**Hand-over after the customer visit: walk-behind laser screed**

The customer pours warehouse and yard floors with its own crews. It wants a two-wheel, walk-behind screed that strikes off and compacts fresh concrete to the level of a rotary laser. It runs its machines for years, and its own fitters repair them on site with hand tools, so every drive must come out singly. We expect to sell about 300 a year at a middle price.

**Work**
- 2.5 m working width, on slabs up to 250 mm thick. The wheels run on the compacted base, in the concrete.
- The raised head must clear a fresh 250 mm slab by 50 mm.
- Concrete drags on the head with up to 1.5 kN. Travel at least 18 m/min.
- Finished level within 5 mm of the laser's.
- One person runs it. Holding the raised head level may take no more than 100 N at the handlebar. People also lean on one grip with 300 N.

**Fits with**
- The customer's lasers have a 5/8-11 tripod thread. Its receivers clamp on a 42 mm tube.
- The laser plane lies 1.2 to 1.9 m above the finished floor.

**Limits**
- At most 3.4 m long and 3.0 m wide, for the site gates, and 400 kg for the customer's hoist.
- No mains cord. On-board supply at 220 V, 1.5 kW working draw, a full shift on one filling.
- Outdoors, in wet alkaline concrete, and hosed down daily.
- An emergency stop must cut power to every drive, and nothing may restart by itself.

**Our side**
We have the usual means of a construction-machine builder: machining, plate, sheet and tube work, welding and finishing in house, with suppliers for castings, forgings, profiles, mouldings, rubber and electronics.

# The design

## What a 250 mm slab asks

The wheels stand on the base, so the chassis must pass over the concrete. With 690 mm tyres and the axle at 345 mm, the lowest point apart from wheels and castor, at the arm lugs, lies at 275 mm. The wheels go first, then a plow cuts the surface and a vibrating plate follows.

Load cases:
- **Pull:** two wheels at 300 N m give 2 × 300 / 0.345 = 1,739 N.
- **Uneven concrete:** half that drag on half the plow yaws the head with 870 × 0.625 = 543 N m. I estimate 1,000 N m when a plow end catches.
- **Handlebar:** 300 N on one grip.

## Main choices

| Question | Taken | Alternative | Why it loses |
|---|---|---|---|
| Strike-off | fixed plow | auger | a 2.5 m core tube of 60 × 3 alone weighs 10.5 kg at the far end of the arm, and its drive and bearings run in concrete |
| Level control | an actuator at each plow end | the arm's actuator alone | it can't correct one end without the other |
| Traction | a servo per wheel | hydraulic motors | the wheels need only 2 × 314 W; pump, hoses and oil add repairs |
| Balance | 36 kg of trim plates | generator further back | 36 kg × 1.006 m needs the 45 kg generator 0.8 m further back, making the machine 3.9 m long |
| Plow | aluminium extrusion, 8.4 kg | folded 3 mm steel, 15 kg | 6.6 kg more overhang needs 7.7 kg more trim |

## Balancing the head on one axle

The head hangs about 1.4 m from the axle. Five 12 mm plates behind the castor give 36 × 9.81 × 1.006 = 355 N m. Without them the handlebar, 1.27 m from the axle, would need 280 N more. With them I estimate 75 N with a dry tank and 10 N with a full one. Lowered, the plate presses on the concrete with an estimated 50 to 105 N.

## Lifting it

A forked box arm of 2.5 mm S355, 1,129 mm between pins, carries the head. The 150 mm actuator uses 110 mm to raise the tip by 364 mm. The worst ratio, with the head right down, is a lever of 335 mm against 1,128 mm at the tip. A head of about 80 kg needs 785 × 1,128 / 335 = 2.6 kN, and the arm's own weight adds a little; the actuator gives 6 kN.

A top link keeps the head nearly upright. It isn't a true parallelogram: the head leans 3.2° at 250 mm and 4.7° fully up. The link is therefore a turnbuckle with about 5° each way, reset by spanner when slab thickness changes.

## Keeping the edge on the laser plane

Both receivers ride on the plow, so they measure the cutting edge itself. Each end hangs on two parallel links, which take the drag, and a 1.5 kN actuator moves it over 100 mm. With about 24 kg of plow and masts, dead weight takes 118 N per actuator. At one end of travel the sloping links add 870 × 50 / 75 = 580 N from the drag. At 25 mm/s a 2.5 mm error is gone in 0.1 s, or 36 mm of travel at full speed.

The plow turns on two trunnions 1,384 mm apart. With a 100 mm height difference their distance along it grows by 3.6 mm, so the right hanger has an 8 mm slot.

Under full drag the overhanging ends bend the plow to 108 N m / 8,010 mm³ = 13.5 MPa. A caught end, with 1,000 / 1.25 = 800 N at 558 mm, gives 446 N m and 56 MPa; 6063-T6 yields at about 170 MPa.

## Letting the head roll and shake

The head rolls 8° each way on a 40 mm shaft in two plain bushes, 30 mm between centres. Yaw presses them with 543 / 0.030 = 18 kN, or 19 MPa over 40 × 24 mm. A caught plow end's 1,000 N m makes that 35 MPa; such bushes carry about 140 MPa when they turn slowly. The cross plate that holds this pivot is 8 mm thick and folded, and its lip is welded too.

A 2 kN, 3,000 rpm vibration motor sits in the middle of the plate. Six 40 × 40 rubber mounts separate plate and frame.

## Pulling through concrete

A 1.27 N m servo and a 300:1 reducer give 381 N m before losses, for the 300 N m needed; the reducer is rated at 330 N m. At 3,000 rpm the wheels turn at 10 rpm, which is 21.7 m/min. Unequal wheel speeds steer. Two 6207 bearings per wheel, in a bolted housing, keep side loads out of the reducer.

## Pieces and processes

At 300 a year, cut, folded, sawn and turned parts need no costly moulds. Only two profiles justify extrusion dies.

| Pieces | Material | Process, and what it asks |
|---|---|---|
| Frame tubes, castor leg | S235 | sawn, drilled, welded; most are one 30 mm size with square ends |
| Arm, A-frame, cheeks, carriers, lugs | S355; cross plate and arm lugs S700MC, knuckle web S690QL; carrier ears, lift lugs, arm ribs, cheek feet and strips S235 | laser, brake, weld; pin bores reamed in line afterwards |
| Drive tray, mast bases, trim plates | S235 | laser, brake |
| Plow, vibrating plate | 6063-T6 | extruded, sawn, drilled; constant section |
| Bridges, motor pad, wings | 5052-H32 | laser, brake; 1.5 mm undersize, shimmed |
| Hood, hatch, side panels | 5052-H32 | laser, brake |
| Cabinet, console tray and panel | DC01 | laser, brake; gasketed lids |
| Stub shafts; hubs | C45; S355 | turned, keyed; shaft seats ground |
| Axle and roll housings | 6061-T6 | turned; both bearing seats in one chucking |
| Masts | 6063-T6 tube | sawn |

Bought: generator, servos, reducers, actuators, vibration motor, tyres, rims, castor, receivers, laser, tripod and controls.

## Supply, cables and stop

A 3 kW petrol generator with a 17 L tank stands on four rubber mounts. The cabinet between it and the head has plug sockets, so a drive comes away with its cables. Three head cables run under cleats on tower and arm, with a loop for the lift, and slide past a post near the arm's tip. Coiled cables follow the receivers.

The emergency stop's two contacts act on a safety relay. It drops two contactors in series, each of which cuts the 220 V and 24 V of all drives. Restart needs a reset button. A 30 mA earth-leakage breaker protects the 220 V side; for it to trip, the generator's neutral must be bonded to its frame.

## Building and repairing

1. Weld and coat the frames; fit drives, wheels, castor and trim plates.
2. Fit cabinet, console and generator.
3. Pin on arm and lift actuator.
4. Build the head on the bench, join it by one pin, and set the top link.
5. Add masts, receivers, cables and hood.

Each actuator hangs on two shoulder bolts. Fuel cap and breakers lie under a hatch that opens without tools.

## Check against the brief

The model below still lacks the roll lock, the stand and the stronger tray and ribs that I ask for here; these three, the welds of the high-strength plates, the protection of the aluminium against wear and cement and the fatigue sums hold up its release.

| Target | Verdict |
|---|---|
| 2.5 m working width | met: 2,500 mm plate |
| 250 mm slab | to be tested: 275 mm under the chassis leaves 25 mm for concrete that is spread too high and for the tyres' squash |
| 50 mm over a fresh slab | missed as drawn: 81 mm at the flap tips with the head level, but it rolls freely, and 1.4° of roll uses up the spare 31 mm; a lock must keep the raised head under 1.4° and free it again on the concrete; its form, and how one person sets it from the console, have to be worked out |
| 1.5 kN drag | to be tested: the drive pulls 1,739 N, which leaves 239 N for rolling resistance, and 300 kg on the wheels needs a friction of at least 0.51 |
| 18 m/min | met: 21.7 |
| Level within 5 mm | to be tested; the receivers' deadband is 2.5 mm |
| One person, 100 N to hold the head | to be tested; estimate 75 N with a dry tank, and each kilogram of roll lock, 1.3 m from the axle, adds 9.81 × 1.3 / 1.27 = 10 N |
| 300 N on a grip | met: at the grip's end, 145 mm from the console side, 43.5 N m / 577 mm³ = 75 MPa in the 22 × 2 bar, whose S235 yields at 235; the console's upper M8 bolts take 300 × 345 / 98 = 1.1 kN together, and the one on the loaded side up to 1.1 × 463 / 296 = 1.7 kN, where an M8 of class 8.8 holds about 20 kN |
| Laser thread, 42 mm clamps | met: 5/8-11 stud on the tripod, upper masts of 42 mm tube |
| Laser plane 1.2 to 1.9 m | met: window centres reach from below 1.1 m to 2.1 m |
| 3.4 × 3.0 m | met: 3.09 × 2.71 m over flaps and wings |
| 400 kg | not shown yet: 307 kg design mass with laser and tripod, but a sum of the pieces gives about 346 kg, and 359 kg with a full tank; that leaves 41 kg for roll lock, stand, stronger tray and ribs, and the trim they need, so add up their masses and weigh the first machine |
| On-board 220 V, 1.5 kW | to be tested; the generator is rated at 3 kW: servos, vibrator, plow actuators and lamp add up to 1.2 kW before losses |
| Full shift | to be tested; 17 L allows 2.1 L/h over 8 h |
| Hosing and alkali | missed as drawn by the aluminium in the concrete; the rest is to be tested: gaskets, filters, drains, coated steel. Plow, wings and plate are painted aluminium, which wet cement attacks where the paint wears off: edges and sole need a harder coat or wear strips, still to be chosen. Plow links, hanger spacers and lower masts are bare aluminium and need a coat |
| Years of use | not shown; wear of edge and sole, and fatigue of the arm's and head's welds under lifting and vibration, have to be worked out |
| Emergency stop | met by the circuit; test every machine. With one contactor a welded contact would leave a drive live, so a second follows in series, and the reset works only once both have opened |
| Repair with hand tools | to be tested by fitters; each motor and actuator is bolted on by itself |
| Middle price | not costed |

Trade-offs I accept, the last two only with the changes named there:
- The wheels have no freewheel. Without power the machine must be slung.
- With the castor pinned down, it doesn't stand head-up by itself: even a full tank, 12.6 kg of petrol at 0.685 m, takes only 12.6 × 9.81 × 0.685 / 1.27 = 67 N off the 75 N at the handlebar. The head is lowered first, or the castor is pinned up and the machine sits back on it, with an estimated 25 N there when the tank is dry. To keep it from tipping onto someone's feet, it needs a fold-down stand on the head's side of the axle, which is also put down before the machine is left sitting back. With the castor down the lift may raise the head only if the stand is down too, and the stand must hold until the head is lowered; where it fits has to be worked out.
- A caught plow end takes the cross plate to an estimated 265 MPa, and the edge of a roll-stop slot to 345 MPa. Steering the head against a form may reach 300 MPa in the arm lugs. S355 leaves little above that. Since a break would drop the head, cross plate and arm lugs are of S700MC and the knuckle web is of S690QL, which gives at least 690 / 345 = 2 in the plates themselves. The cross plate is folded to an inside radius of 20 mm, 2.5 times its thickness, so that this steel doesn't crack. The welds of all three have to be worked out for it. The S235 tray and ribs behind the arm lugs take the same load, and must be strengthened to match.

design.py (build123d, millimetres) builds the pieces and their assembly, and ends with product, the parts list, where each made piece names the folder of its shop programs. Its other words: bodies: what moves as one, the first standing still; joins: how the copies of a body hold; joints: a tree, each at 0 in the pose drawn; stops: copies that meet at the end of a range; loops: pins that close a linkage; couples: gears, screws, belts and cables; rolls: how it runs on the floor; cables: drawn only; order: each copy with the way it comes from, and how far; show: about six seconds of the product at work; along: threaded on before the wire is fixed; beside: lies by the product; yearly: how many are made in a year; spec: the ratings, loads, sizes and flows of such a product; drives: what moves each axis; tools: tool points with their payload. Part 1 of 6:

FILE: design.py
"""Two-wheel laser concrete screed with a 2.5 m head.

x runs from the head (negative) to the console, y across (left is negative), z up. The origin lies on the floor under the axle.
"""

from math import asin, atan2, cos, degrees, dist, hypot, pi, radians, sin, sqrt, tan

from build123d import *


SIDES = (-1, 1)
X, Y, Z = Vector(1, 0, 0), Vector(0, 1, 0), Vector(0, 0, 1)
CLEAR = {3: 3.4, 4: 4.5, 5: 5.5, 6: 6.6, 8: 9, 10: 11, 12: 12.5}
PITCH = {3: 0.5, 4: 0.7, 5: 0.8, 6: 1, 8: 1.25, 10: 1.5, 12: 1.75}
HEAD_D = {3: 5.5, 4: 7, 5: 8.5, 6: 10, 8: 13, 10: 16}  # ISO 4762
SUNK_HEAD, WASHER = 2.24, {8: (8.4, 16, 1.6), 10: (10.5, 20, 2), 12: (13, 24, 2.5)}  # ISO 10642: the head over the thread; ISO 7089
PIN_PLAY, STRETCH = 0.1, 0.3  # STRETCH: rubber sleeves are that much under their seats, on the radius
SHIM_T, SHIM_W = 1.5, 24  # a folded channel is that much narrower than the extrusion that it lies in; leaves fill the gap at each bolt
GASKET_T, GASKET_FIT = 3, 2  # foam tape, free and under its lid

# Wheels
TYRE_R, TYRE_W, TREAD_H, TREAD_ROWS = 345, 80, 12, 48
TRACK = 970
AXLE_Z = TYRE_R
RIM_R, BEAD_R, WELL_R, RIM_W, RIM_T = 279, 267.5, 257.5, 40.5, 2  # ISO 4249, 1.60 x 21: bead seat 535 across, well 8 deep, 515 inside
BEAD_GRIP, CARCASS_T = 0.5, 6  # the wired beads are that much under their seats, on the radius
VALVE_HOLE, VALVE_NOTCH, VALVE_TURN = 8.8, 22, -90  # an angled snap-in valve, in a notch at the end of a spoke
DISC_T, WINDOWS, WINDOW_IN, WINDOW_OUT, WINDOW_W, WINDOW_TURN = 6, 6, 84, 218, 174, 4
HUB_D, HUB_COLLAR_D, HUB_L, CAP_T = 60, 76, 90, 10

# Drive housing and axles
BOX_X, BOX_Z, BOX_REAR_Z, BOX_T, BOX_END_T = 130, (280, 520), 480, 3, 8
HOUSING_RIB_T, HOUSING_RIB_W = 5, (24, 50)  # behind each arm lug: width at its top and at its knee
FRAME_Y = 301  # inner faces of the side frames, outer faces of the drive housing
AXLE_FLANGE_D, AXLE_FLANGE_T, AXLE_PCD, AXLE_BOLTS, AXLE_TUBE_D, AXLE_TUBE_L = 128, 12, 106, 6, 84, 139
SPIGOT_D, SPIGOT_L = 80, 12
BEARING_D, BEARING_OD, BEARING_W = 35, 72, 17  # 6207
BEARING_AT = (0, 108)
SEAL_OD, SEAL_W = 52, 7
SHAFT_D, SHAFT_MID_D, SHAFT_IN, HUB_AT = 30, 42, -100, 142
KEY_W, KEY_H, KEY_L, KEY_DEPTH, KEYWAY_TOP = 8, 7, 70, 4, 18.3  # DIN 6885
KEY_AT, KEY_SEAT = (-58, HUB_AT + 44), KEY_W - 0.03  # P9
KEYS = ((KEY_AT[0], 1), (KEY_AT[1], 1), (KEY_AT[1], -1))  # place and side: one in the reducer's hardened sleeve, two opposed in the hub
REDUCER_D, REDUCER_L, INPUT_AT, INPUT_H = 120, 240, -195, 85
SERVO_W, SERVO_L, SERVO_PILOT, SERVO_PCD, SERVO_SHAFT, SERVO_FLANGE_T = 60, 150, 50, 70, 14, 8
WHEEL_RATIO, INPUT_SCREW = 300, (12, INPUT_H - 17, 6)  # the clamp screw: off the axis, height, seat

# Frame
TUBE, FRAME_WALL, TUBE_WALL, TUBE_R, BOW_H = 30, 3, 2, 1, 40  # the thin wall is the upper frame's; TUBE_R: inside the corners
RIVET_NUT_HOLE, RIVET_NUT_HEAD = 7, 1  # M5; the hood lies on their heads
CLINCH_HOLE = {3: 4.2, 4: 5.4, 5: 6.4}
SIDE_Y = FRAME_Y + TUBE
HOOD_Y = SIDE_Y + RIVET_NUT_HEAD
POST_X = (-115, 440, 910)
REAR_X = POST_X[2] + TUBE / 2
LOW_RAIL_X, LOW_Z, SHELF_Z, BRACE_Z = 75, 393, 625, 810
CROSS_MEMBERS = ((POST_X[0], 807), (POST_X[2], LOW_Z), (POST_X[0], BOX_Z[1] + TUBE / 2))  # the first and the last take the tower's pull
GENERATOR_FEET_X, GENERATOR_FEET_Y, GENERATOR_MOUNT_H = (530, 820), 235, 30
CABINET_FEET_X, CABINET_FEET_Y = (60, 360), 245

# Hood
HOOD_T, HOOD_TOP, HOOD_FRONT, HOOD_REAR, HOOD_CHAMFER = 1.5, 933, -365, 950, 30
HOOD_CHIN, HOOD_BROW, HOOD_SLOPE, HOOD_FACET, HOOD_BEND, HOOD_RELIEF = 547, 763, 40, 24, 4, 1.5
HOOD_CROWN_X = HOOD_FRONT + (HOOD_TOP - HOOD_BROW) / tan(radians(HOOD_SLOPE))
SLOT_W, SLOT_TOP = 150, 838
PANEL_Z, PANEL_NOSE_X, PANEL_RETURN = 494, -230, 60
CUTOUT_X, CUTOUT_Z, CUTOUT_R = 586, 676, 90
VENT_D, VENT_PITCH, VENT_X, VENT_Z, VENT_COLUMNS, VENT_ROWS = 19, 22, 560, 535, 15, 7  # in the right panel
PANEL_SCREWS = ((POST_X[0], 535), (POST_X[1], 535), (POST_X[2], 700))
LID_SCREW_Y, FILLER_AT = 250, (675, 0)
HANDLE_X, HANDLE_SPAN, HANDLE_H, HANDLE_W, LATCH_AT, LATCH_D = 860, 130, 40, 16, (868, -196), 22
HATCH_X, HATCH_Y, HATCH_GAP, HATCH_FLANGE, HATCH_PAD = 462, 226, 2, 16, (50, 320)  # the hatch over the filler and the breaker
HINGE_Y, HINGE_W, HINGE_T, HINGE_R, HINGE_HOLES = 170, 56, 2, 5, (HATCH_X - POST_X[1], 34)
LAMP_X = -228
BOW_Z = HOOD_TOP - HOOD_T - RIVET_NUT_HEAD - BOW_H / 2
TOP_Z = BOW_Z - BOW_H / 2 - TUBE / 2
POST_L = TOP_Z - LOW_Z - TUBE

# Console
CONSOLE_Y, CONSOLE_SIDE_T, CONSOLE_T = 164, 6, 2
CONSOLE_X, CONSOLE_REAR_X, CONSOLE_Z = 988, (1325, 1300), (933, 1029)
LUG_AT, LUG_R = (1010, 1078), 24
CONSOLE_BOLT_Y, CONSOLE_BOLT_Z = 148, (BRACE_Z, 908)
BAR_AT, BAR_D, BAR_L, GRIP_L, GRIP_COLLAR_L = (1270, 1000), 22, 630, 141, 8
CONTROL_D = 22
STOP_AT, KEY_SWITCH_AT, SPEED_AT, METER_AT = (1085, 115), (1215, -55), (1150, 115), (1060, -105)
GREEN_AT, RED_AT = ((1150, -60), (1215, 20)), ((1150, 70), (1150, 25), (1150, -18))
SIGNALS_AT = ((1060, -30), (1060, 10), (1060, 50))
ROCKERS_AT = ((1235, -125), (1175, -125), (1235, 125), (1235, 98))  # travel and plow under the left thumb, steering and lift under the right
ROCKER_HOLE, ROCKER_BEZEL, ROCKER_DEPTH, ROCKER_BARB = (37, 21.2), (49, 24), 40, 0.6
CONSOLE_RIM, CONSOLE_RIM_Z = 26, CONSOLE_Z[1] - GASKET_FIT  # the rim under the panel's gasket
CONSOLE_MID = (CONSOLE_X + CONSOLE_REAR_X[1]) / 2
TRAY_SCREWS, LEDGE_SCREWS = [(x, y) for x in (1004, 1284) for y in (-140, 0, 140)], [(CONSOLE_MID, s * (CONSOLE_Y - CONSOLE_RIM / 2)) for s in SIDES]
CONSOLE_SCREWS, CONSOLE_DRAINS = TRAY_SCREWS + LEDGE_SCREWS, [(x, s * 150, CONSOLE_Z[0]) for x in (1004, 1304) for s in SIDES]
CONSOLE_SOCKETS = [(CONSOLE_X + 100, y, CONSOLE_Z[0]) for y in (-70, 0, 70)]  # signals, stop and engine
CONSOLE_EARTH = (CONSOLE_X + 160, 30, CONSOLE_Z[0] + CONSOLE_T)

# Castor
SLEEVE, LEG, LEG_WALL, LEG_TOP = 45, 40, 4, 650
LEG_TRAVEL, LEG_WELD_ROOM = 120, 8  # between the lock holes; between foot and sleeve when the leg is pinned up
CASTOR_X = REAR_X + SLEEVE / 2
CASTOR_D, CASTOR_H, CASTOR_TRAIL, CASTOR_PLATE, CASTOR_HOLES, FOOT_T = 200, 235, 55, (140, 110), (105, 80), 6
SLEEVE_Z = (CASTOR_H + FOOT_T + LEG_TRAVEL + LEG_WELD_ROOM, 620)
LOCK_Z, LOCK_D, DRAIN_D, LEG_DRAIN_Z = 560, 10, 8, 12

# Trim weights behind the castor's sleeve balance the head about the axle
# Lowered, the plate floats with 50 N (full tank) to 105 N (dry); head fully up, the machine sits back on the pinned-up castor with 120 to 25 N
WEIGHTS, WEIGHT_T, WEIGHT_W, WEIGHT_Z, WEIGHT_BOLT_Y, WEIGHT_BOLT_Z, WEIGHT_HOLE, WEIGHT_PLATE_T = 5, 12, 230, (386, 730), 80, 596, 14, 6
WEIGHT_X = REAR_X + SLEEVE + WEIGHT_PLATE_T

# Lift linkage
ARM_PIVOT, ARM_TIP, ARM_CREST, ARM_BELLY = (-215, 305), (-1340, 400), (-1098, 501), ((-1045, 441), (-1150, 441))
ARM_T, ARM_Y, PRONG_Y, ARM_END_R, ARM_BRIDGE_X = 2.5, 100, 65, 23, (-760, -1185)
ARM_RIB_X, ARM_RIB_H, ARM_RIB_T = (-785, -865), 47, 4  # under the lift lugs
BOSS_D, BOSS_BORE, ARM_PIN_D, ARM_PIN_Y, ARM_LUG_T = 34, 23, 20, 111, 6  # bores and pins
TOWER_GAP, TOWER_T, LIFT_GAP, LIFT_LUG_T = 62, 4, 28, 6
SPACER_BORE, SPACER_D, SPACER_SPIGOT, SPACER_HOLE, EYE_GAP = 12.2, 22, 17, 17.3, 16.5  # welded into the forks; the eyes have 0.5 of play between them
LINK_REAR, LINK_FRONT, LINK_D, LINK_WALL = (-350, 713), (-1404, 725), 20, 2
ROD_END_L, BALL_W, JAM_NUT_T, LINK_TRAVEL, STUD_AT, STUD_L = 50, 16, 6, 14, 30, 75  # each stud's travel gives 2.5 degrees of pitch either way
LINK_END_AT, LINK_END_L, LINK_SPIGOT_L = ROD_END_L + 2 * JAM_NUT_T + LINK_TRAVEL + 1, 24, 12
LIFT_REAR, LIFT_FRONT, LIFT_STROKE, LIFT_OUT = (-310, 628), (-817, 481), 150, 110
LIFT_L, LINK_L = dist(LIFT_REAR, LIFT_FRONT), dist(LINK_REAR, LINK_FRONT)
CABLE_POST_D, CABLE_POST_Z, POST_TAB_Z, POST_TAB_T = 16, (420, 650), 527, 3
CABLE_POST_AT = (-1224, PRONG_Y - CABLE_POST_D / 2)
CLEAT_AT, TOWER_CLEAT_AT, TOWER_CLEAT_LEAN, CLEAT_SCREWS, CLEAT_H = (-890, 72), (-290, 705), 35, 38, 10

# Roll pivot
ROLL_Z, ROLL_RANGE, ROLL_D, ROLL_BORE, ROLL_BOLTS = 480, 8, 40, 44, 70
CROSS_X, CROSS_T, CROSS_BEND, CROSS_LIP, CROSS_Z = -1446, 8, 20, 40, (403, 548)  # it carries the head's draught and yaw; S700MC wants a radius of 2.5 times its thickness
ROLL_HOUSING_D, ROLL_L, ROLL_RECESS, ROLL_RECESS_D, ROLL_SHOULDER_D, ROLL_BUSH_T = 120, 63, 9, 56, 50, 2
KNUCKLE_T, ROLL_WELD = 15, 11  # the roll shaft stands out behind the web for a fillet weld of this leg, all round
KNUCKLE_X = ARM_TIP[0] - BOSS_D / 2 - KNUCKLE_T
DOWEL_Y, DOWEL_D, DOWEL_L, DOWEL_DEPTH, DOWEL_PLAY = 46, 16, 40, 24, 0.4

# Head frame
FORK_GAP, FORK_T = 29, 3  # cheeks and carriers are pairs of plates
FORK_W = FORK_GAP + 2 * FORK_T
CHEEK_Y, CHEEK_REAR, CHEEK_FOOT_Z, CHEEK_KNEE, CHEEK_PEAK = 692, -1330, 165, (-1512, 224), (-1402, 603)
FRONT_TUBE, REAR_TUBE, CROSS_TUBE_D, CROSS_TUBE_WALL, NOSE_R = (-1631, 192), (-1388, 192), 45, 1.5, 32
CROSS_TUBE_L = 2 * CHEEK_Y + FORK_W + 12
A_T, A_BEND, A_Y, A_EAR_Y, A_KNEE_Z, A_NECK_Z = 5, 8, 174, 24, 367, 672
A_REAR, A_FRONT, A_NECK_X = -1366, -1510, -1446
A_LEAN = atan2(A_Y - A_EAR_Y, A_NECK_Z - A_KNEE_Z)
MOUNT_X, MOUNT_D, MOUNT_H, MOUNT_PLATE_T, CHEEK_FOOT_T, CHEEK_STRIP_T = (-1582, -1528, -1474), 40, 40, 2, 4, 3
CHEEK_FOOT_W, CHEEK_TONGUE_W, CHEEK_DRAIN_D = 44, FORK_GAP - 1, 22  # the foot over the mounts, its ends between the cheeks, and its drains

# Vibrating plate
PLATE_W, PLATE_H, PLATE_T, PLATE_FRONT, PLATE_REAR, PLATE_TOE, PLATE_NOSE = 2500, 128, 4, -1660, -1441, -1692, -1398
BRIDGE_Z = CHEEK_FOOT_Z - CHEEK_FOOT_T - MOUNT_H
SOLE_T, SHELL_T, PLATE_END_T = 3, 3, 3
SCUPPER_W, SCUPPER_H = 70, 30  # behind each flap
BRIDGE_T, PAD_T, LIGHT_BEND, BRIDGE_BOLT_Z, BRIDGE_BOLT_Y, PAD_BOLT_Y = 4, 5, 7.5, 100, 45, 60
FLAP_TRAIL, FLAP_SLOPE = 101, 14  # the flap's tip trails at the level of the sole
FLAP_Y, FLAP_W, FLAP_T, FLAP_R, FLAP_BOLT_Z, FLAP_BOLTS, STRIP_T = 1162, 170, 0.8, 92, 117, (-60, 0, 60), 3
VIBRATOR_AT, VIBRATOR_D, VIBRATOR_L, VIBRATOR_FEET, VIBRATOR_FOOT_T = (-1548, 224), 100, 250, (136, 90), 20

# Plow
PLOW_X, PLOW_Z, PLOW_DEPTH, PLOW_WEB, PLOW_FLANGE, PLOW_STROKE = -1155, (25, 175), 55, 5, 5, 100
PLOW_MID, PLOW_IN = sum(PLOW_Z) / 2, PLOW_X - PLOW_WEB
PLOW_LINK_X, PLOW_LINK_Z, PLOW_LINK_BAR, PLOW_LINK_END, PLOW_LINK_BORE = (-1348, -1258), (226, 122), 25, 13, 12
RAM_X, RAM_Z = -1278, (548, 272)
HANGER_T, HANGER_H, HANGER_BOLT_Y, HANGER_SLOT, POCKET, POCKET_T, NIPPLE_AT = 9.6, 78, 50, 8, (72, 60), 8, (29, -23)
TRUNNION_D, TRUNNION_BUSH, THRUST_WASHER, TRUNNION_FLOAT = 31.9, (32, 36, 9.3), (32, 54, 1.5), 0.2  # bush and washer: bore, outside, length
HANGER_X = PLOW_IN - POCKET_T - HANGER_T / 2
TRUNNION_L = HANGER_T + 2 * THRUST_WASHER[2] + TRUNNION_FLOAT
SWIVEL_REACH, SWIVEL_BAR, EAR_T, EAR_Z = 34, (50, 25), 8, (54, 146)
SWIVEL_X = HANGER_X - TRUNNION_L / 2 - SWIVEL_REACH
WING_T, WING_L, WING_ANGLE, WING_BOLT_X, WING_BOLT_Y = 5, 110, 35, -1192, (1165, 1215)
WING_LIP, WING_RELIEF = 26, 10  # the lip leans at 45 degrees; the relief parts it from the upright bend

# Masts and receivers
MAST_X, MAST_Y, MAST_D, MAST_TOP_D, MAST_Z, MAST_TOP_Z = -1260, 935, 38, 42, (130, 1300), (908, 1930)
MAST_WALLS, MAST_SOCKET = (2, 1.5), (MAST_D + 1, MAST_D + 7, 25)
MAST_BASE_T, MAST_BASE_W, MAST_BASE_Z, MAST_BOLTS = 3, 180, 37, [(s * 38, z) for s in SIDES for z in (52, 100)]
MAST_POST, MAST_POST_TOP, CLAMP_Z, CLAMP_H, CLAMP_BOLTS, CLAMP_PAD_T = (60, 30), 402, 386, 58, 52, 12  # clamp: DIN 3015-1, group 5
MAST_POST_Y = MAST_Y - CLAMP_H / 2 - CLAMP_PAD_T - MAST_POST[1] / 2
MAST_RISE = 200  # the upper tube then still laps the lower one by 190
COLLAR_D, COLLAR_H, COLLAR_LUG, COLLAR_LUG_W, COLLAR_SCREW_AT, COLLAR_SLIT = 58, 54, 46, 28, 36, 2
RECEIVER_X, RECEIVER_Z, RECEIVER_WINDOW, RECEIVER_D = 96, (1640, 1955), (1702, 1900), 78
RECEIVER_SPINE_Z, RECEIVER_CLAMP_Z, KNOB_Z, KNOB_STUD, RECEIVER_PLUG = (1662, 1933), (1684, 1812), (1708, 1788), 40, (76, 1562)
SHOE_X, SHOE_W, SHOE_L = -26, 26, 112  # the pressure shoe between knobs and mast

# Cabinet
CABINET_X, CABINET_Y, CABINET_H, CABINET_T, CABINET_LIP = (10, 410), 270, 215, 1.2, 20
CABINET_Z = SHELF_Z + TUBE / 2
DECK_T, DECK_SPACER = 2, 10
DECK_Z = CABINET_Z + CABINET_T + DECK_SPACER + DECK_T
SOCKET_D, SOCKET_Z, SOCKET_Y = 20, (735, 800), (-200, -135, -70, 70, 135, 200)
FRONT_SOCKETS, REAR_SOCKETS = [(y, z) for z in SOCKET_Z for y in SOCKET_Y], [(y, SOCKET_Z[1]) for y in (-215, -165)]
GLAND_AT = (215, SOCKET_Z[1])
OVERLOADS_AT, OVERLOAD, OVERLOAD_NECK = [(y, 815) for y in (80, 108, 136, 164)], (19, 11, 30), 10  # push-button breakers under the hatch: lift, plow, vibrator and controls
FAN_AT, FAN_W, FAN_T, FAN_HOLES = (215, 765), 120, 25, 105
FILTER_W, FILTER_T, FILTER_BASE = 140, 16, 3
BREAKER_AT, BREAKER, BREAKER_SCREWS = (18, 762), (70, 44, 90), (62, 108)  # in the back wall, under the hatch
LID_SCREWS = [(x, s * (CABINET_Y + 11)) for x in (*CABINET_FEET_X, sum(CABINET_X) / 2) for s in SIDES]
AMPLIFIERS_AT, SUPPLY_AT, CONTROLLER_AT = ((142, -195), (142, -135)), (322, -121), (140, 175)
RAIL_AT, RAIL_L = ((322, 135), (140, -40)), (230, 110)
BOARD_AT, BOARD_SIZE, BOARD_HOLES, BOARD_T, BOARD_STAND = (150, 65), (130, 80), (120, 70), 2, 8
BOARD_TERMINALS = {"supply": (-50, -32), "lift": (-16, -32), "lamp": (8, -32), "vibrator": (36, -32), "PLC": (-8, 32)}  # pin 1 of each
DUCT_X, DUCT_L = 247, 420
PLATE_EARTH, CABINET_EARTH, CHASSIS_EARTH = (380, 200, DECK_Z), (CABINET_X[0] + CONSOLE_T, 170, 685), (BOX_X - BOX_T, 170, 455)
TILT_SCREWS, TILT_Z = 56, BOX_REAR_Z - 28

# Laser on its tripod
TRIPOD_AT, TRIPOD_TURN, TRIPOD_SPREAD, TRIPOD_HINGE, TRIPOD_TOP = (-1088, 1770), 183, 425, (62, 1140), 1432
LEG_L = hypot(TRIPOD_SPREAD - TRIPOD_HINGE[0], TRIPOD_HINGE[1])


# ---------------------------------------------------------------- sketches and features


def outline(points):
    """A face from corners (u, v), or (u, v, radius) where a corner is rounded."""
    spots, edges = [Vector(*p[:2]) for p in points], []
    ends = []
    for k, p in enumerate(spots):
        back, on = (spots[k - 1] - p).normalized(), (spots[(k + 1) % len(spots)] - p).normalized()
        r = points[k][2] if len(points[k]) > 2 else 0
        half = radians(back.get_angle(on)) / 2
        ends.append((p + back * (r / tan(half)), p + on * (r / tan(half))))
        if r:
            edges.append(Edge.make_three_point_arc(ends[k][0], p + (back + on).normalized() * (r / sin(half) - r), ends[k][1]))
    edges += [Edge.make_line(a[1], b[0]) for a, b in zip(ends, ends[1:] + ends[:1]) if (a[1] - b[0]).length > 1e-6]
    face = Face(Wire.combine(edges)[0])
    return face if face.normal_at().Z > 0 else -face


def shifted(points, by):
    """An open line of corners, moved to its left."""
    spots = [Vector(*p[:2]) for p in points]
    lefts = [Z.cross(b - a).normalized() for a, b in zip(spots, spots[1:])]
    pairs = zip(lefts[:1] + lefts, lefts + lefts[-1:])
    return [tuple(p + (a + b) * (by / (1 + a.dot(b))))[:2] for p, (a, b) in zip(spots, pairs)]


def bent(points, t, r):
    """The section of a sheet, t thick to the left of the corners, with inside radius r."""
    turns = [(b[0] - a[0]) * (c[1] - b[1]) > (b[1] - a[1]) * (c[0] - b[0]) for a, b, c in zip(points, points[1:], points[2:])]
    near = [0, *(r + t if left else r for left in turns), 0]
    far = [0, *(r if left else r + t for left in turns), 0]
    return outline([(*p, q) for p, q in zip(points, near)] + [(*p, q) for p, q in zip(shifted(points, t), far)][::-1])


def oblong(u, v, r=0):
    return outline([(u[0], v[0], r), (u[1], v[0], r), (u[1], v[1], r), (u[0], v[1], r)])


def about(size, middle=0):
    return middle - size / 2, middle + size / 2


def towards(a, b, length):
    return tuple(p + (q - p) * length / dist(a, b) for p, q in zip(a, b))


def height(a, b, x):
    return a[1] + (b[1] - a[1]) * (x - a[0]) / (b[0] - a[0])


def circle(count, diameter, start=0):
    return [(diameter / 2 * cos(a), diameter / 2 * sin(a)) for a in (radians(start + 360 * k / count) for k in range(count))]


def grid(u, v):
    return [(a * u / 2, b * v / 2) for a in SIDES for b in SIDES]


def xz(point, y=0):
    return Vector(point[0], y, point[1])


def facing(point, z, x=None):
    return Location(Plane(origin=point, z_dir=z, x_dir=x))


def block(x, y, z, r=0, mode=Mode.ADD):
    extrude(Plane.XY.offset(z[0]) * oblong(x, y, r), amount=z[1] - z[0], mode=mode)


def barrel(a, b, d, mode=Mode.ADD):
    way = Vector(b) - Vector(a)
    with Locations(facing(a, way)):
        Cylinder(d / 2, way.length, align=(Align.CENTER, Align.CENTER, Align.MIN), mode=mode)


def holes(points, way, d, length=100):
    """Holes of that length, centred on the points."""
    with Locations(*[facing(p, way) for p in points]):
        Cylinder(d / 2, length, mode=Mode.SUBTRACT)


def turned(profile, mode=Mode.ADD):
    """Corners (radius, z), revolved about z."""
    revolve(Plane.XZ * outline(profile), Axis.Z, mode=mode)


def sink_d(d):
    return round(SUNK_HEAD * d + 0.05, 1)


def countersinks(points, way, d):
    """Seats of 90 degrees for screws of size d, which go in along way."""
    r = sink_d(d) / 2
    with Locations(*[facing(p, way) for p in points]):
        Cone(r, d / 2, r - d / 2, align=(Align.CENTER, Align.CENTER, Align.MIN), mode=Mode.SUBTRACT)


def across(face, width, y=0, mode=Mode.ADD):
    """A side view (x, z), extruded along y."""
    extrude(Plane.XZ.offset(-y) * face, amount=width / 2, both=True, mode=mode)


def along(face, x, mode=Mode.ADD):
    """An end view (y, z), extruded along x."""
    extrude(Plane.YZ.offset(x[0]) * face, amount=x[1] - x[0], mode=mode)


def box_tube(w, h, length, wall=TUBE_WALL):
    """Rectangular tube about the z axis, from z = 0."""
    block(about(w), about(h), (0, length), wall + TUBE_R)
    block(about(w - 2 * wall), about(h - 2 * wall), (0, length), TUBE_R, Mode.SUBTRACT)


def ring_profile(bore, d, z0, z1, c=0):
    if not c:
        return [(bore / 2, z0), (d / 2, z0), (d / 2, z1), (bore / 2, z1)]
    a, b = bore / 2, d / 2
    return [(a + c, z0), (b - c, z0), (b, z0 + c), (b, z1 - c), (b - c, z1), (a + c, z1), (a, z1 - c), (a, z0 + c)]


def make_ring(bore, d, length, c=0):
    with BuildPart() as ring:
        turned(ring_profile(bore, d, 0, length, c))
    return ring.part


def hexagon(flats, z):
    extrude(Plane.XY.offset(z[0]) * outline(circle(6, flats / cos(pi / 6))), amount=z[1] - z[0])


# ---------------------------------------------------------------- standard parts

FLATS = {3: 5.5, 4: 7, 5: 8, 6: 10, 8: 13, 10: 16, 12: 18}
KEY_FLATS = {3: 2.5, 4: 3, 5: 4, 6: 5, 8: 6, 10: 8, 12: 10}


def shank(d, length):
    turned([(0, 0), (d / 2, 0), (d / 2, 0.5 - length), (d / 2 - 0.5, -length), (0, -length)])


def key_socket(flats, top, depth):
    extrude(Plane.XY.offset(top) * outline(circle(6, flats / cos(pi / 6))), amount=-depth, mode=Mode.SUBTRACT)


def make_cap_screw(d, length):
    r = HEAD_D[d] / 2
    with BuildPart() as screw:
        shank(d, length)
        turned([(0, 0), (r, 0), (r, 0.9 * d), (r - 0.1 * d, d), (0, d)])
        key_socket(KEY_FLATS[d], d, 0.55 * d)
    return screw.part


def make_button_screw(d, length):
    r, k = {4: 7.6, 5: 9.5, 6: 10.5, 8: 14}[d] / 2, 0.55 * d
    with BuildPart() as screw:
        shank(d, length)
        turned([(0, 0), (r, 0), (r, 0.15 * k), (0.9 * r, 0.4 * k), (0.45 * r, k), (0, k)])
        key_socket({4: 2.5, 5: 3, 6: 4, 8: 5}[d], k, 0.6 * k)
    return screw.part


def make_hex_bolt(d, length):
    with BuildPart() as bolt:
        shank(d, length)
        hexagon(FLATS[d], (0, {6: 4, 8: 5.3, 10: 6.4, 12: 7.5}[d]))
    return bolt.part


def make_sunk_screw(d, length):
    r = SUNK_HEAD * d / 2
    with BuildPart() as screw:
        shank(d, length)
        turned([(0, 0), (r, 0), (d / 2, d / 2 - r), (0, d / 2 - r)])
        key_socket({6: 4, 12: 8}[d], 0, 0.4 * d)
    return screw.part


def make_clinch_nut(d):
    with BuildPart() as nut:
        r, body = CLINCH_HOLE[d] / 2, {4: 7.9, 5: 8.7}[d] / 2
        turned([(d / 2, -0.9), (r, -0.9), (r, 0), (body, 0), (body, 2), (d / 2, 2)])
    return nut.part


def make_rivet_nut(wall):
    """M5, as set in the wall of a frame tube."""
    r, fold = RIVET_NUT_HOLE / 2, -wall
    with BuildPart() as nut:
        turned([(2.8, RIVET_NUT_HEAD), (5, RIVET_NUT_HEAD), (5, 0), (r, 0), (r, fold), (4.7, fold), (4.7, fold - 1.3, 0.6), (r, fold - 1.3), (r, -9.8), (2.5, -9.8), (2.5, -4.3), (2.8, -4.3)])
    return nut.part


def make_cable_tie(d, bundle, apart):
    """Round a bar on the z axis and a bundle beside it at +x."""
    with BuildPart() as tie:
        for grow, mode in ((1.3, Mode.ADD), (0, Mode.SUBTRACT)):
            a, b, lean = d / 2 + grow, bundle / 2 + grow, asin((d - bundle) / 2 / apart)
            u, v = sin(lean), cos(lean)
            with BuildSketch():
                Circle(a)
                with Locations((apart, 0)):
                    Circle(b)
                add(outline([(a * u, -a * v), (apart + b * u, -b * v), (apart + b * u, b * v), (a * u, a * v)]))
            extrude(amount=2.4, both=True, mode=mode)
        block((-d / 2 - 6, -d / 2 - 0.5), about(8), about(8), 1)
    return tie.part


def make_shoulder_screw(d, length, thread):
    """ISO 7379."""
    head, k, tail, flats = {10: (16, 7, 13, 5), 12: (18, 9, 16, 6)}[d]
    with BuildPart() as screw:
        shank(thread, length + tail)
        turned([(0, -length), (d / 2, -length), (d / 2, 0), (head / 2, 0), (head / 2, k - 1), (head / 2 - 1, k), (0, k)])
        key_socket(flats, k, 0.6 * k)
    return screw.part


def make_lock_nut(d):
    metal, top = {5: (4.7, 6.2), 6: (5.2, 7), 8: (6.8, 9.2), 10: (8.4, 11.4), 12: (10.8, 14.4)}[d]
    with BuildPart() as nut:
        hexagon(FLATS[d], (0, metal))
        turned([(0, metal), (0.47 * FLATS[d], metal), (0.4 * FLATS[d], top), (0, top)])
        holes([(0, 0, 0)], Z, d)
    return nut.part


def make_thin_nut(d, flats, t):
    with BuildPart() as nut:
        hexagon(flats, (0, t))
        holes([(0, 0, 0)], Z, d)
    return nut.part


def make_flanged_bush(bore, d, length, flange, t, bend=0):
    """The flange stands on z = 0; the sleeve points down, 0.04 tight in a bore of d."""
    r = d / 2 + 0.02
    with BuildPart() as bush:
        turned([(bore / 2, t, bend), (flange / 2, t), (flange / 2, 0), (r, 0), (r, t - length + 0.8), (r - 0.3, t - length), (bore / 2, t - length)])
    return bush.part


def make_shaft_circlip(groove, lug, b, gap, t=1.2, hole=2, wide=4):
    """DIN 471, sprung into its groove."""
    inner, eye = groove / 2, gap / 2 + wide / 2
    with BuildPart() as ring:
        with BuildSketch() as flat:
            with Locations((0, 0.2 * b)):
                Circle(inner + 0.8 * b)
            with Locations((-eye, -0.6 * inner), (eye, -0.6 * inner)):
                Rectangle(wide, inner + lug, align=(Align.CENTER, Align.MAX))
            Circle(inner + lug, mode=Mode.INTERSECT)
            Circle(inner, mode=Mode.SUBTRACT)
            Rectangle(gap, inner + 2 * lug, align=(Align.CENTER, Align.MAX), mode=Mode.SUBTRACT)
            fillet(flat.vertices(), 0.15 * b)
            with Locations(*[(s * eye, -sqrt((inner + lug - hole) ** 2 - eye**2)) for s in SIDES]):
                Circle(hole / 2, mode=Mode.SUBTRACT)
        extrude(amount=t)
    return ring.part


def make_bore_circlip(groove, lug=7.8, b=6.4, gap=9.6, t=2.5, hole=3):
    """DIN 472, sprung into its groove."""
    outer = groove / 2
    reach, eye = outer - lug + hole, gap / 2 + hole
    turn = asin(eye / reach)
    with BuildPart() as ring:
        with BuildSketch() as flat:
            Circle(outer + b)
            with Locations((0, -0.2 * b)):
                Circle(outer - 0.8 * b, mode=Mode.SUBTRACT)
            with Locations(Rot(0, 0, degrees(turn)) * Pos(-gap / 4, -outer)):
                Rectangle(2 * hole + gap / 2, 2 * lug)
            mirror(about=Plane.YZ)
            Circle(outer, mode=Mode.INTERSECT)
            Rectangle(gap, 2 * outer, align=(Align.CENTER, Align.MAX), mode=Mode.SUBTRACT)
            fillet(flat.vertices(), 0.2 * b)
            with Locations(*[(s * eye, -reach * cos(turn)) for s in SIDES]):
                Circle(hole / 2, mode=Mode.SUBTRACT)
        extrude(amount=t)
    return ring.part


def make_shaft_seal():
    """The air side lies on z = 0; it has a sprung lip and a dust lip."""
    r, h, w = BEARING_D / 2, (SEAL_OD - BEARING_D) / 2, SEAL_W
    case = [(0.93, 0), (1, 0.1), (1, 0.9), (0.93, 1), (0.76, 1), (0.72, 0.95), (0.72, 0.28)]
    lip = [(0.3, 0.28), (0.25, 0.42), (0.3, 0.56), (0.3, 0.76), (0.36, 0.8), (0.36, 0.88), (0.3, 0.95), (0.23, 0.95), (0, 0.72), (0.205, 0.28), (0.22, 0)]
    with BuildPart() as seal:
        with BuildSketch(Plane.XZ):
            add(outline([(r + a * h, b * w) for a, b in case] + [(r + a * w, b * w) for a, b in lip]))
            add(outline([(r + a * w, b * w) for a, b in ((0.25, 0.02), (0.25, 0.2), (0, 0.1), (0, 0.04))]))
            with Locations((r + 0.34 * w, 0.66 * w)):
                Circle(0.07 * w)
        revolve(axis=Axis.Z)
    return seal.part


def make_grommet(hole, bore, t):
    with BuildPart() as grommet:
        a, b, lip, r = hole / 2, hole / 2 + 2, 1.8, 0.72
        turned([(bore / 2, lip), (b, lip, r), (b, 0, r), (a, 0), (a, -t), (b, -t, r), (b, -t - lip, r), (bore / 2, -t - lip)])
    return grommet.part


def make_gasket(x, y, widths, screws):
    """A frame of foam tape that hangs under z = 0, at its free thickness."""
    with BuildPart() as gasket:
        block(x, y, (-GASKET_T, 0))
        block((x[0] + widths[0], x[1] - widths[0]), (y[0] + widths[1], y[1] - widths[1]), (-GASKET_T, 0), mode=Mode.SUBTRACT)
        holes([(*p, 0) for p in screws], Z, 6)
    return gasket.part


def make_shim_pack():
    """Its slot opens toward +x."""
    with BuildPart() as shim:
        block(about(SHIM_W), about(SHIM_W), (0, SHIM_T), 2)
        block((-CLEAR[8] / 2, SHIM_W), about(CLEAR[8]), (0, SHIM_T), 4, Mode.SUBTRACT)
    return shim.part


def make_grease_nipple():
    """DIN 71412 A, M6."""
    with BuildPart() as nipple:
        shank(6, 5.5)
        hexagon(7, (0, 3))
        turned([(0, 3), (2.4, 3), (2.4, 6), (3.25, 7), (3.25, 8.2), (2, 10), (0, 10)])
    return nipple.part


def make_key():
    with BuildPart() as key:
        with BuildSketch(Plane.XZ):
            SlotOverall(KEY_L, KEY_W, rotation=90)
        extrude(amount=KEY_H, dir=Y)
    return key.part


def make_rod_end():
    """M12, female, ISO 12240-4; the ball's bore runs along y, the shank points down."""
    with BuildPart() as body:
        barrel((0, -6, 0), (0, 6, 0), 30)
        barrel((0, 0, -ROD_END_L), (0, 0, -13), 17.5)
        hexagon(19, (-ROD_END_L, 6.5 - ROD_END_L))
        holes([(0, 0, -ROD_END_L)], Z, 12, 44)
        Sphere(11.15, mode=Mode.SUBTRACT)
    return body.part


def make_rod_end_ball():
    with BuildPart() as ball:
        Sphere(11.11)
        Box(24, BALL_W, 24, mode=Mode.INTERSECT)
        holes([(0, 0, 0)], Y, 12)
    return ball.part


def make_tube_plug(d, bore):
    """As fitted, with its ribs pressed to the bore."""
    with BuildPart() as plug:
        r = bore / 2
        turned([(0, 5), (d / 2, 5, 2), (d / 2, 0), (r - 1.2, 0), (r - 1.2, -13), (r - 2.8, -13), (r - 2.8, 0), (0, 0)])
        for z in (-3, -6, -9, -12):
            turned(ring_profile(bore - 4, bore, z, z + 0.9))
    return plug.part


# ---------------------------------------------------------------- chassis


def make_housing_tray():
    with BuildPart() as tray:
        across(bent([(-BOX_X, BOX_Z[1]), (-BOX_X, BOX_Z[0]), (BOX_X, BOX_Z[0]), (BOX_X, BOX_REAR_Z)], BOX_T, 4), 2 * (FRAME_Y - BOX_END_T))
        holes([(90, s * 200, BOX_Z[0]) for s in SIDES], Z, 14, 10)  # drains
        holes([(BOX_X, y, TILT_Z) for y in about(TILT_SCREWS)], X, CLEAR[5], 10)
        holes([CHASSIS_EARTH], X, CLEAR[5], 10)
    return tray.part


def make_housing_rib():
    """It stands in line with an arm lug, and leads the boom's thrust into the tray's floor and the cross member above; its toe passes under the reducer."""
    x, z, clip, (top, knee) = BOX_T - BOX_X, BOX_Z[0] + BOX_T, 5, HOUSING_RIB_W
    with BuildPart() as rib:
        across(outline([(x, BOX_Z[1]), (x, z + clip), (x + clip, z), (0, z), (0, z + 5), (x + knee, z + 14, 20), (x + knee, z + 80, 100), (x + top, BOX_Z[1])]), HOUSING_RIB_T)
    return rib.part


def make_housing_end():
    with BuildPart() as end:
        across(oblong(about(2 * BOX_X), BOX_Z, 7), BOX_END_T)
        holes([(0, 0, AXLE_Z)], Y, SPIGOT_D + 0.4)
        holes([(x, 0, AXLE_Z + z) for x, z in circle(AXLE_BOLTS, AXLE_PCD)], Y, CLEAR[8])
    return end.part


def make_arm_lug():
    x, z = ARM_PIVOT
    with BuildPart() as lug:
        across(outline([(-BOX_X, z - 15), (x + 36, z - 15, 15), (x + 20, z - 30, 15), (x - 30, z - 30, 28), (x - 30, z + 40, 30), (x + 10, BOX_Z[1] - 10, 10), (-BOX_X, BOX_Z[1] - 10)]), ARM_LUG_T)
        holes([xz(ARM_PIVOT)], Y, ARM_PIN_D + PIN_PLAY)
    return lug.part


TOWER_CLEAT_PLACE = facing(xz(TOWER_CLEAT_AT, TOWER_GAP / 2 + TOWER_T), Y, Z.rotate(Axis.Y, -TOWER_CLEAT_LEAN))


def make_tower_plate():
    with BuildPart() as plate:
        across(outline([(-BOX_X, 400), (-300, 500, 40), (-405, 600, 60), (-405, 752, 90), (-290, 822, 30), (-BOX_X, 822)]), TOWER_T)
        across(outline([(-170, 540, 20), (-250, 560, 25), (-250, 740, 25), (-170, 740, 20)]), TOWER_T, mode=Mode.SUBTRACT)
        holes([xz(LINK_REAR), xz(LIFT_REAR)], Y, SPACER_HOLE)
        holes([(TOWER_CLEAT_PLACE * Pos(u, 0)).position for u in about(CLEAT_SCREWS)], Y, 5)
    return plate.part


def make_frame_tube(length, nuts=(), bolted=(), bolt=8, h=TUBE, wall=FRAME_WALL):
    """A frame member along z. nuts: rivet nuts in the +y wall; bolted: the screw's head passes the -y wall and bears inside the +y wall."""
    with BuildPart() as tube:
        box_tube(TUBE, h, length, wall)
        if nuts:
            holes([(0, h / 2, z) for z in nuts], Y, RIVET_NUT_HOLE, 10)
        if bolted:
            holes([(0, h / 2, z) for z in bolted], Y, CLEAR[bolt], 10)
            holes([(0, -h / 2, z) for z in bolted], Y, HEAD_D[bolt] + 1, 10)
    return tube.part


POST_NUTS = sorted({z - LOW_Z - TUBE / 2 for _, z in PANEL_SCREWS})


def make_low_rail():
    return make_frame_tube(REAR_X - LOW_RAIL_X)


def make_top_rail():
    return make_frame_tube(REAR_X - POST_X[0] + TUBE / 2, wall=TUBE_WALL)


def make_shelf_rail():
    return make_frame_tube(POST_X[1] - POST_X[0] - TUBE, wall=TUBE_WALL)


def make_frame_post():
    return make_frame_tube(POST_L, nuts=POST_NUTS)


def make_castor_post():
    return make_frame_tube(BRACE_Z - LOW_Z - TUBE)


def make_cross_member():
    return make_frame_tube(2 * FRAME_Y)


def make_generator_bearer():
    return make_frame_tube(2 * FRAME_Y, bolted=about(2 * GENERATOR_FEET_Y, FRAME_Y))


def make_cabinet_bearer():
    return make_frame_tube(2 * FRAME_Y, bolted=about(2 * CABINET_FEET_Y, FRAME_Y), bolt=6, wall=TUBE_WALL)


def make_console_brace():
    return make_frame_tube(2 * FRAME_Y, bolted=about(2 * CONSOLE_BOLT_Y, FRAME_Y))


LID_NUTS_Y, HINGE_NUTS_Y = about(2 * LID_SCREW_Y), [y for s in SIDES for y in about(HINGE_HOLES[1], s * HINGE_Y)]


def make_hood_bow(nuts=LID_NUTS_Y, rear=False):
    """The cross tube under the lid, mitred to pass under its chamfers."""
    with BuildPart() as bow:
        box_tube(TUBE, BOW_H, 2 * SIDE_Y, FRAME_WALL if rear else TUBE_WALL)
        along(outline([(-BOW_H / 2, 0), (BOW_H / 2, BOW_H), (BOW_H / 2, 2 * SIDE_Y - BOW_H), (-BOW_H / 2, 2 * SIDE_Y)]), about(TUBE), Mode.INTERSECT)
        holes([(0, BOW_H / 2, SIDE_Y + y) for y in nuts], Y, RIVET_NUT_HOLE, 10)
        if rear:
            for s, d in zip(SIDES, (CLEAR[8], HEAD_D[8] + 1)):
                holes([(s * TUBE / 2, CONSOLE_BOLT_Z[1] - BOW_Z, z) for z in about(2 * CONSOLE_BOLT_Y, SIDE_Y)], X, d, 10)
    return bow.part


def make_hinge_bow():
    return make_hood_bow([*LID_NUTS_Y, *HINGE_NUTS_Y])


def make_rear_bow():
    return make_hood_bow(rear=True)


# ---------------------------------------------------------------- wheel drives; z points outward from the housing's end

BEARING_END = BEARING_AT[1] + BEARING_W
AXLE_CLIP_AT = -2.85
SEAL_AT = AXLE_TUBE_L - SEAL_W - 1
SHAFT_END = HUB_AT + HUB_L - 1
DISC_AT = TRACK / 2 - FRAME_Y - HUB_AT - DISC_T / 2

AXLE_HOUSING_OUTSIDE = [
    (SPIGOT_D / 2 - 1, -SPIGOT_L), (SPIGOT_D / 2, 1 - SPIGOT_L), (SPIGOT_D / 2, 0), (AXLE_FLANGE_D / 2 - 1, 0), (AXLE_FLANGE_D / 2, 1), (AXLE_FLANGE_D / 2, AXLE_FLANGE_T - 1),
    (AXLE_FLANGE_D / 2 - 1, AXLE_FLANGE_T), (AXLE_TUBE_D / 2 + 2, AXLE_FLANGE_T), (AXLE_TUBE_D / 2, AXLE_FLANGE_T + 2), (AXLE_TUBE_D / 2, AXLE_TUBE_L - 3), (AXLE_TUBE_D / 2 - 3, AXLE_TUBE_L)]
AXLE_HOUSING_INSIDE = [
    (BEARING_OD / 2 + 1, -SPIGOT_L), (BEARING_OD / 2, 1 - SPIGOT_L), (BEARING_OD / 2, BEARING_END), (32, BEARING_END), (32, BEARING_END + 2), (22, BEARING_END + 2),
    (22, SEAL_AT), (SEAL_OD / 2, SEAL_AT), (SEAL_OD / 2, AXLE_TUBE_L - 0.8), (SEAL_OD / 2 + 0.8, AXLE_TUBE_L)]
AXLE_CLIP_GROOVE = (75, AXLE_CLIP_AT, 2.65)  # DIN 472, 72 x 2.5


def make_axle_housing():
    d, z, w = AXLE_CLIP_GROOVE
    with BuildPart() as housing:
        turned(AXLE_HOUSING_OUTSIDE + AXLE_HOUSING_INSIDE[::-1])
        holes([(0, 0, z + w / 2)], Z, d, w)
        holes([(x, y, 0) for x, y in circle(AXLE_BOLTS, AXLE_PCD)], Z, CLEAR[8])
    return housing.part


SHAFT_R, SEAT_R = SHAFT_D / 2 - 0.01, BEARING_D / 2 + 0.005
STUB_SHAFT = [
    (SHAFT_R - 1, SHAFT_IN), (SHAFT_R, SHAFT_IN + 1), (SHAFT_R, -6), (SEAT_R - 1, -6), (SEAT_R, -5), (SEAT_R, BEARING_W), (SHAFT_MID_D / 2, BEARING_W),
    (SHAFT_MID_D / 2, BEARING_AT[1]), (SEAT_R, BEARING_AT[1]), (SEAT_R, HUB_AT - 1.5), (SEAT_R - 0.5, HUB_AT), (SHAFT_R, HUB_AT), (SHAFT_R, SHAFT_END - 1), (SHAFT_R - 1, SHAFT_END)]
SHAFT_THREAD = (10, 22, 28)  # size, thread depth, drill depth


def blind_thread(at, way, d, thread, drill):
    """A tapped hole: the thread at its major diameter, and the tap drill's hole beyond it."""
    barrel(at, Vector(at) + way * thread, d, Mode.SUBTRACT)
    barrel(at, Vector(at) + way * drill, round(d - PITCH[d], 1), Mode.SUBTRACT)


def make_stub_shaft():
    with BuildPart() as shaft:
        turned([(0, SHAFT_IN), *STUB_SHAFT, (0, SHAFT_END)])
        for z, s in KEYS:
            with BuildSketch(Plane.XZ.offset(s * (KEY_DEPTH - SHAFT_D / 2))):
                with Locations((0, z)):
                    SlotOverall(KEY_L, KEY_SEAT, rotation=90)
            extrude(amount=KEY_H, dir=Y * s, mode=Mode.SUBTRACT)
        blind_thread((0, 0, SHAFT_END), -Z, *SHAFT_THREAD)
    return shaft.part


HUB_OUTSIDE = [(HUB_D / 2 - 1, 0), (HUB_D / 2, 1), (HUB_D / 2, DISC_AT - 10), (HUB_COLLAR_D / 2, DISC_AT - 8), (HUB_COLLAR_D / 2, DISC_AT), (HUB_D / 2, DISC_AT), (HUB_D / 2, HUB_L - 1), (HUB_D / 2 - 1, HUB_L)]
HUB_INSIDE = [(SHAFT_D / 2 + 0.6, 0), (SHAFT_D / 2 + 0.01, 0.6), (SHAFT_D / 2 + 0.01, HUB_L - 0.6), (SHAFT_D / 2 + 0.6, HUB_L)]


def make_wheel_hub():
    with BuildPart() as hub:
        turned(HUB_OUTSIDE + HUB_INSIDE[::-1])
        block(about(KEY_W), about(2 * KEYWAY_TOP), (0, HUB_L), mode=Mode.SUBTRACT)
    return hub.part


CAP_OUTSIDE = [(HUB_D / 2 - 1, 0), (HUB_D / 2 - 1, CAP_T - 2), (HUB_D / 2 - 3, CAP_T)]
CAP_SEAT = 4
CAP_INSIDE = [(CLEAR[10] / 2, 0), (CLEAR[10] / 2, CAP_SEAT), (9, CAP_SEAT), (9, CAP_T)]


def make_hub_cap():
    with BuildPart() as cap:
        turned(CAP_OUTSIDE + CAP_INSIDE[::-1])
    return cap.part


def make_wheel_disc():
    corner = sqrt(WINDOW_OUT**2 - (WINDOW_W / 2) ** 2)
    window = outline([(WINDOW_IN, -22, 14), (corner, -WINDOW_W / 2, 32), (WINDOW_OUT + 4, 0, 120), (corner, WINDOW_W / 2, 32), (WINDOW_IN, 22, 14)])
    with BuildPart() as disc:
        turned(ring_profile(HUB_D + 0.4, 2 * WELL_R - 0.4, 0, DISC_T))
        extrude([Rot(0, 0, 360 * k / WINDOWS) * window for k in range(WINDOWS)], amount=DISC_T, mode=Mode.SUBTRACT)
        extrude(Rot(0, 0, VALVE_TURN) * oblong(about(2 * VALVE_NOTCH, WELL_R), about(VALVE_NOTCH), 10), amount=DISC_T, mode=Mode.SUBTRACT)
    return disc.part

def both_sides(half):
    """Corners (radius, z) of one side of a wheel, with their mirror image."""
    return [(r, -z, *corner) for r, z, *corner in half] + half[::-1]


RIM_HALF = [(RIM_R, RIM_W / 2 + 6), (RIM_R - 3, RIM_W / 2), (BEAD_R, RIM_W / 2), (BEAD_R, 12), (WELL_R + RIM_T, 8)]
RIM_BED = both_sides(RIM_HALF)
RIM_SECTION = shifted(RIM_BED, RIM_T)


def make_rim():
    with BuildPart() as rim:
        turned(RIM_SECTION + RIM_BED[::-1])
        holes([(WELL_R, 0, 0)], X, VALVE_HOLE, 10)
    return rim.part


def make_tyre():
    """At 2.1 bar the air presses each bead on its flange with 13 kN, which passes 2,100 N m when wet."""
    crown, half, bead, toe = TYRE_R - TREAD_H, TYRE_W / 2 - 3, BEAD_R - BEAD_GRIP, RIM_HALF[3][1]
    outside = [(bead, RIM_W / 2), *RIM_HALF[1::-1], (RIM_R + 19, half + 2, 30), (crown, half - 4, 22)]
    inside = [(WELL_R, toe), (RIM_R, toe), (RIM_R + 21, half + 2 - CARCASS_T, 18), (crown - CARCASS_T, half - 3 - CARCASS_T, 16)]
    with BuildPart() as tyre:
        turned(both_sides(outside))
        knobs = []
        for k in range(2 * TREAD_ROWS):
            row = Rot(0, 0, 180 * k / TREAD_ROWS)
            if k % 2:
                knobs += [row * Pos(TYRE_R - 14.2, 0, s * 16) * Rot(0, -s * 12, 0) for s in SIDES]
            else:
                knobs += [row * Pos(TYRE_R - 11.1, 0, 0), *[row * Pos(TYRE_R - 25, 0, s * 27) * Rot(0, -s * 38, 0) for s in SIDES]]
        with Locations(*knobs):
            Box(22, 17, 15)
        turned(both_sides(inside), Mode.SUBTRACT)
    return tyre.part


def make_tyre_valve():
    """Its foot lies in the rim's well, on z = 0; the stem rises toward the hub, and its capped end points outboard, along +x."""
    neck = VALVE_HOLE / 2 + STRETCH
    with BuildPart() as valve:
        turned([(0, -4), (7.5, -4, 1.5), (7.5, 0), (neck, 0), (neck, RIM_T + 0.1), (neck + 0.5, RIM_T + 0.1), (4, 10), (4, 19, 2), (0, 19)])
        barrel((0, 0, 14), (16, 0, 14), 5.5)
        barrel((16, 0, 14), (28, 0, 14), 9.5)
    return valve.part


def make_reducer_case():
    """z = 0 is its mounting face; the input points to +y."""
    with BuildPart() as case:
        turned([(0, 0), (REDUCER_D / 2, 0), (REDUCER_D / 2, -60), (55, -62), (55, -148), (44, -150), (0, -150)])
        block(about(90), about(90), (-REDUCER_L, -150), 10)
        block(about(SERVO_W + 2), (45, INPUT_H), about(SERVO_W + 2, INPUT_AT))
        holes([(0, 0, 0)], Z, SPIGOT_D + 0.05, 12)
        barrel((0, 0, 0), (0, 0, -104), 45.1, Mode.SUBTRACT)
        barrel((0, 0, 0), (0, 0, INPUT_AT), 30.1, Mode.SUBTRACT)
        barrel((0, -16, INPUT_AT), (0, INPUT_H, INPUT_AT), 24.1, Mode.SUBTRACT)
        holes([(0, INPUT_H, INPUT_AT)], Y, SERVO_PILOT + 0.05, 8)
        holes([(0, INPUT_H, INPUT_AT)], Y, 44, 52)
        barrel((*INPUT_SCREW[:2], INPUT_AT), (*INPUT_SCREW[:2], INPUT_AT + SERVO_W), 9, Mode.SUBTRACT)
        holes([(x, y, 0) for x, y in circle(AXLE_BOLTS, AXLE_PCD)], Z, 8, 40)
        holes([(x, INPUT_H, INPUT_AT + z) for x, z in circle(4, SERVO_PCD, 45)], Y, 5, 24)
    return case.part


def make_reducer_output():
    with BuildPart() as sleeve:
        turned([(SHAFT_D / 2, -7), (22.5, -7), (22.5, -103.9), (15, -103.9), (15, INPUT_AT + 12.5), (0, INPUT_AT + 12.5), (0, -98), (SHAFT_D / 2, -98)])
        block(about(KEY_W), (0, KEYWAY_TOP), (-98, -7), mode=Mode.SUBTRACT)
    return sleeve.part


def make_reducer_input():
    with BuildPart() as sleeve:
        barrel((0, -15.9, INPUT_AT), (0, INPUT_H - 6, INPUT_AT), 24)
        barrel((0, INPUT_H - 24, INPUT_AT), (0, INPUT_H - 10, INPUT_AT), 36)
        holes([(0, INPUT_H, INPUT_AT)], Y, SERVO_SHAFT, 64)
        block((0, 20), (INPUT_H - 32, INPUT_H), about(1.5, INPUT_AT), mode=Mode.SUBTRACT)
        x, y, seat = INPUT_SCREW
        for d, z in ((4, -20), (CLEAR[4], 0), (7.5, seat)):
            barrel((x, y, INPUT_AT + z), (x, y, INPUT_AT + 20), d, Mode.SUBTRACT)
    return sleeve.part


SERVO_PLUG_Z = (80, 130)


def make_servo_stator():
    """60 mm flange at z = 0; brake and encoder at the top."""
    with BuildPart() as stator:
        block(about(SERVO_W), about(SERVO_W), (0, SERVO_L), 3)
        for x, y in grid(SERVO_W, SERVO_W):
            block(about(24, x), about(24, y), (SERVO_FLANGE_T, SERVO_L), 4, Mode.SUBTRACT)
        barrel((0, 0, -3), (0, 0, 0), SERVO_PILOT)
        for z in SERVO_PLUG_Z:
            barrel((-SERVO_W / 2, 0, z), (-SERVO_W / 2 - 22, 0, z), 18)
        turned([(0, -3), (7.05, -3), (7.05, 14), (16.5, 14), (16.5, 86), (7.05, 86), (7.05, 120), (0, 120)], Mode.SUBTRACT)
        holes([(x, y, 0) for x, y in circle(4, SERVO_PCD, 45)], Z, CLEAR[5], 20)
    return stator.part
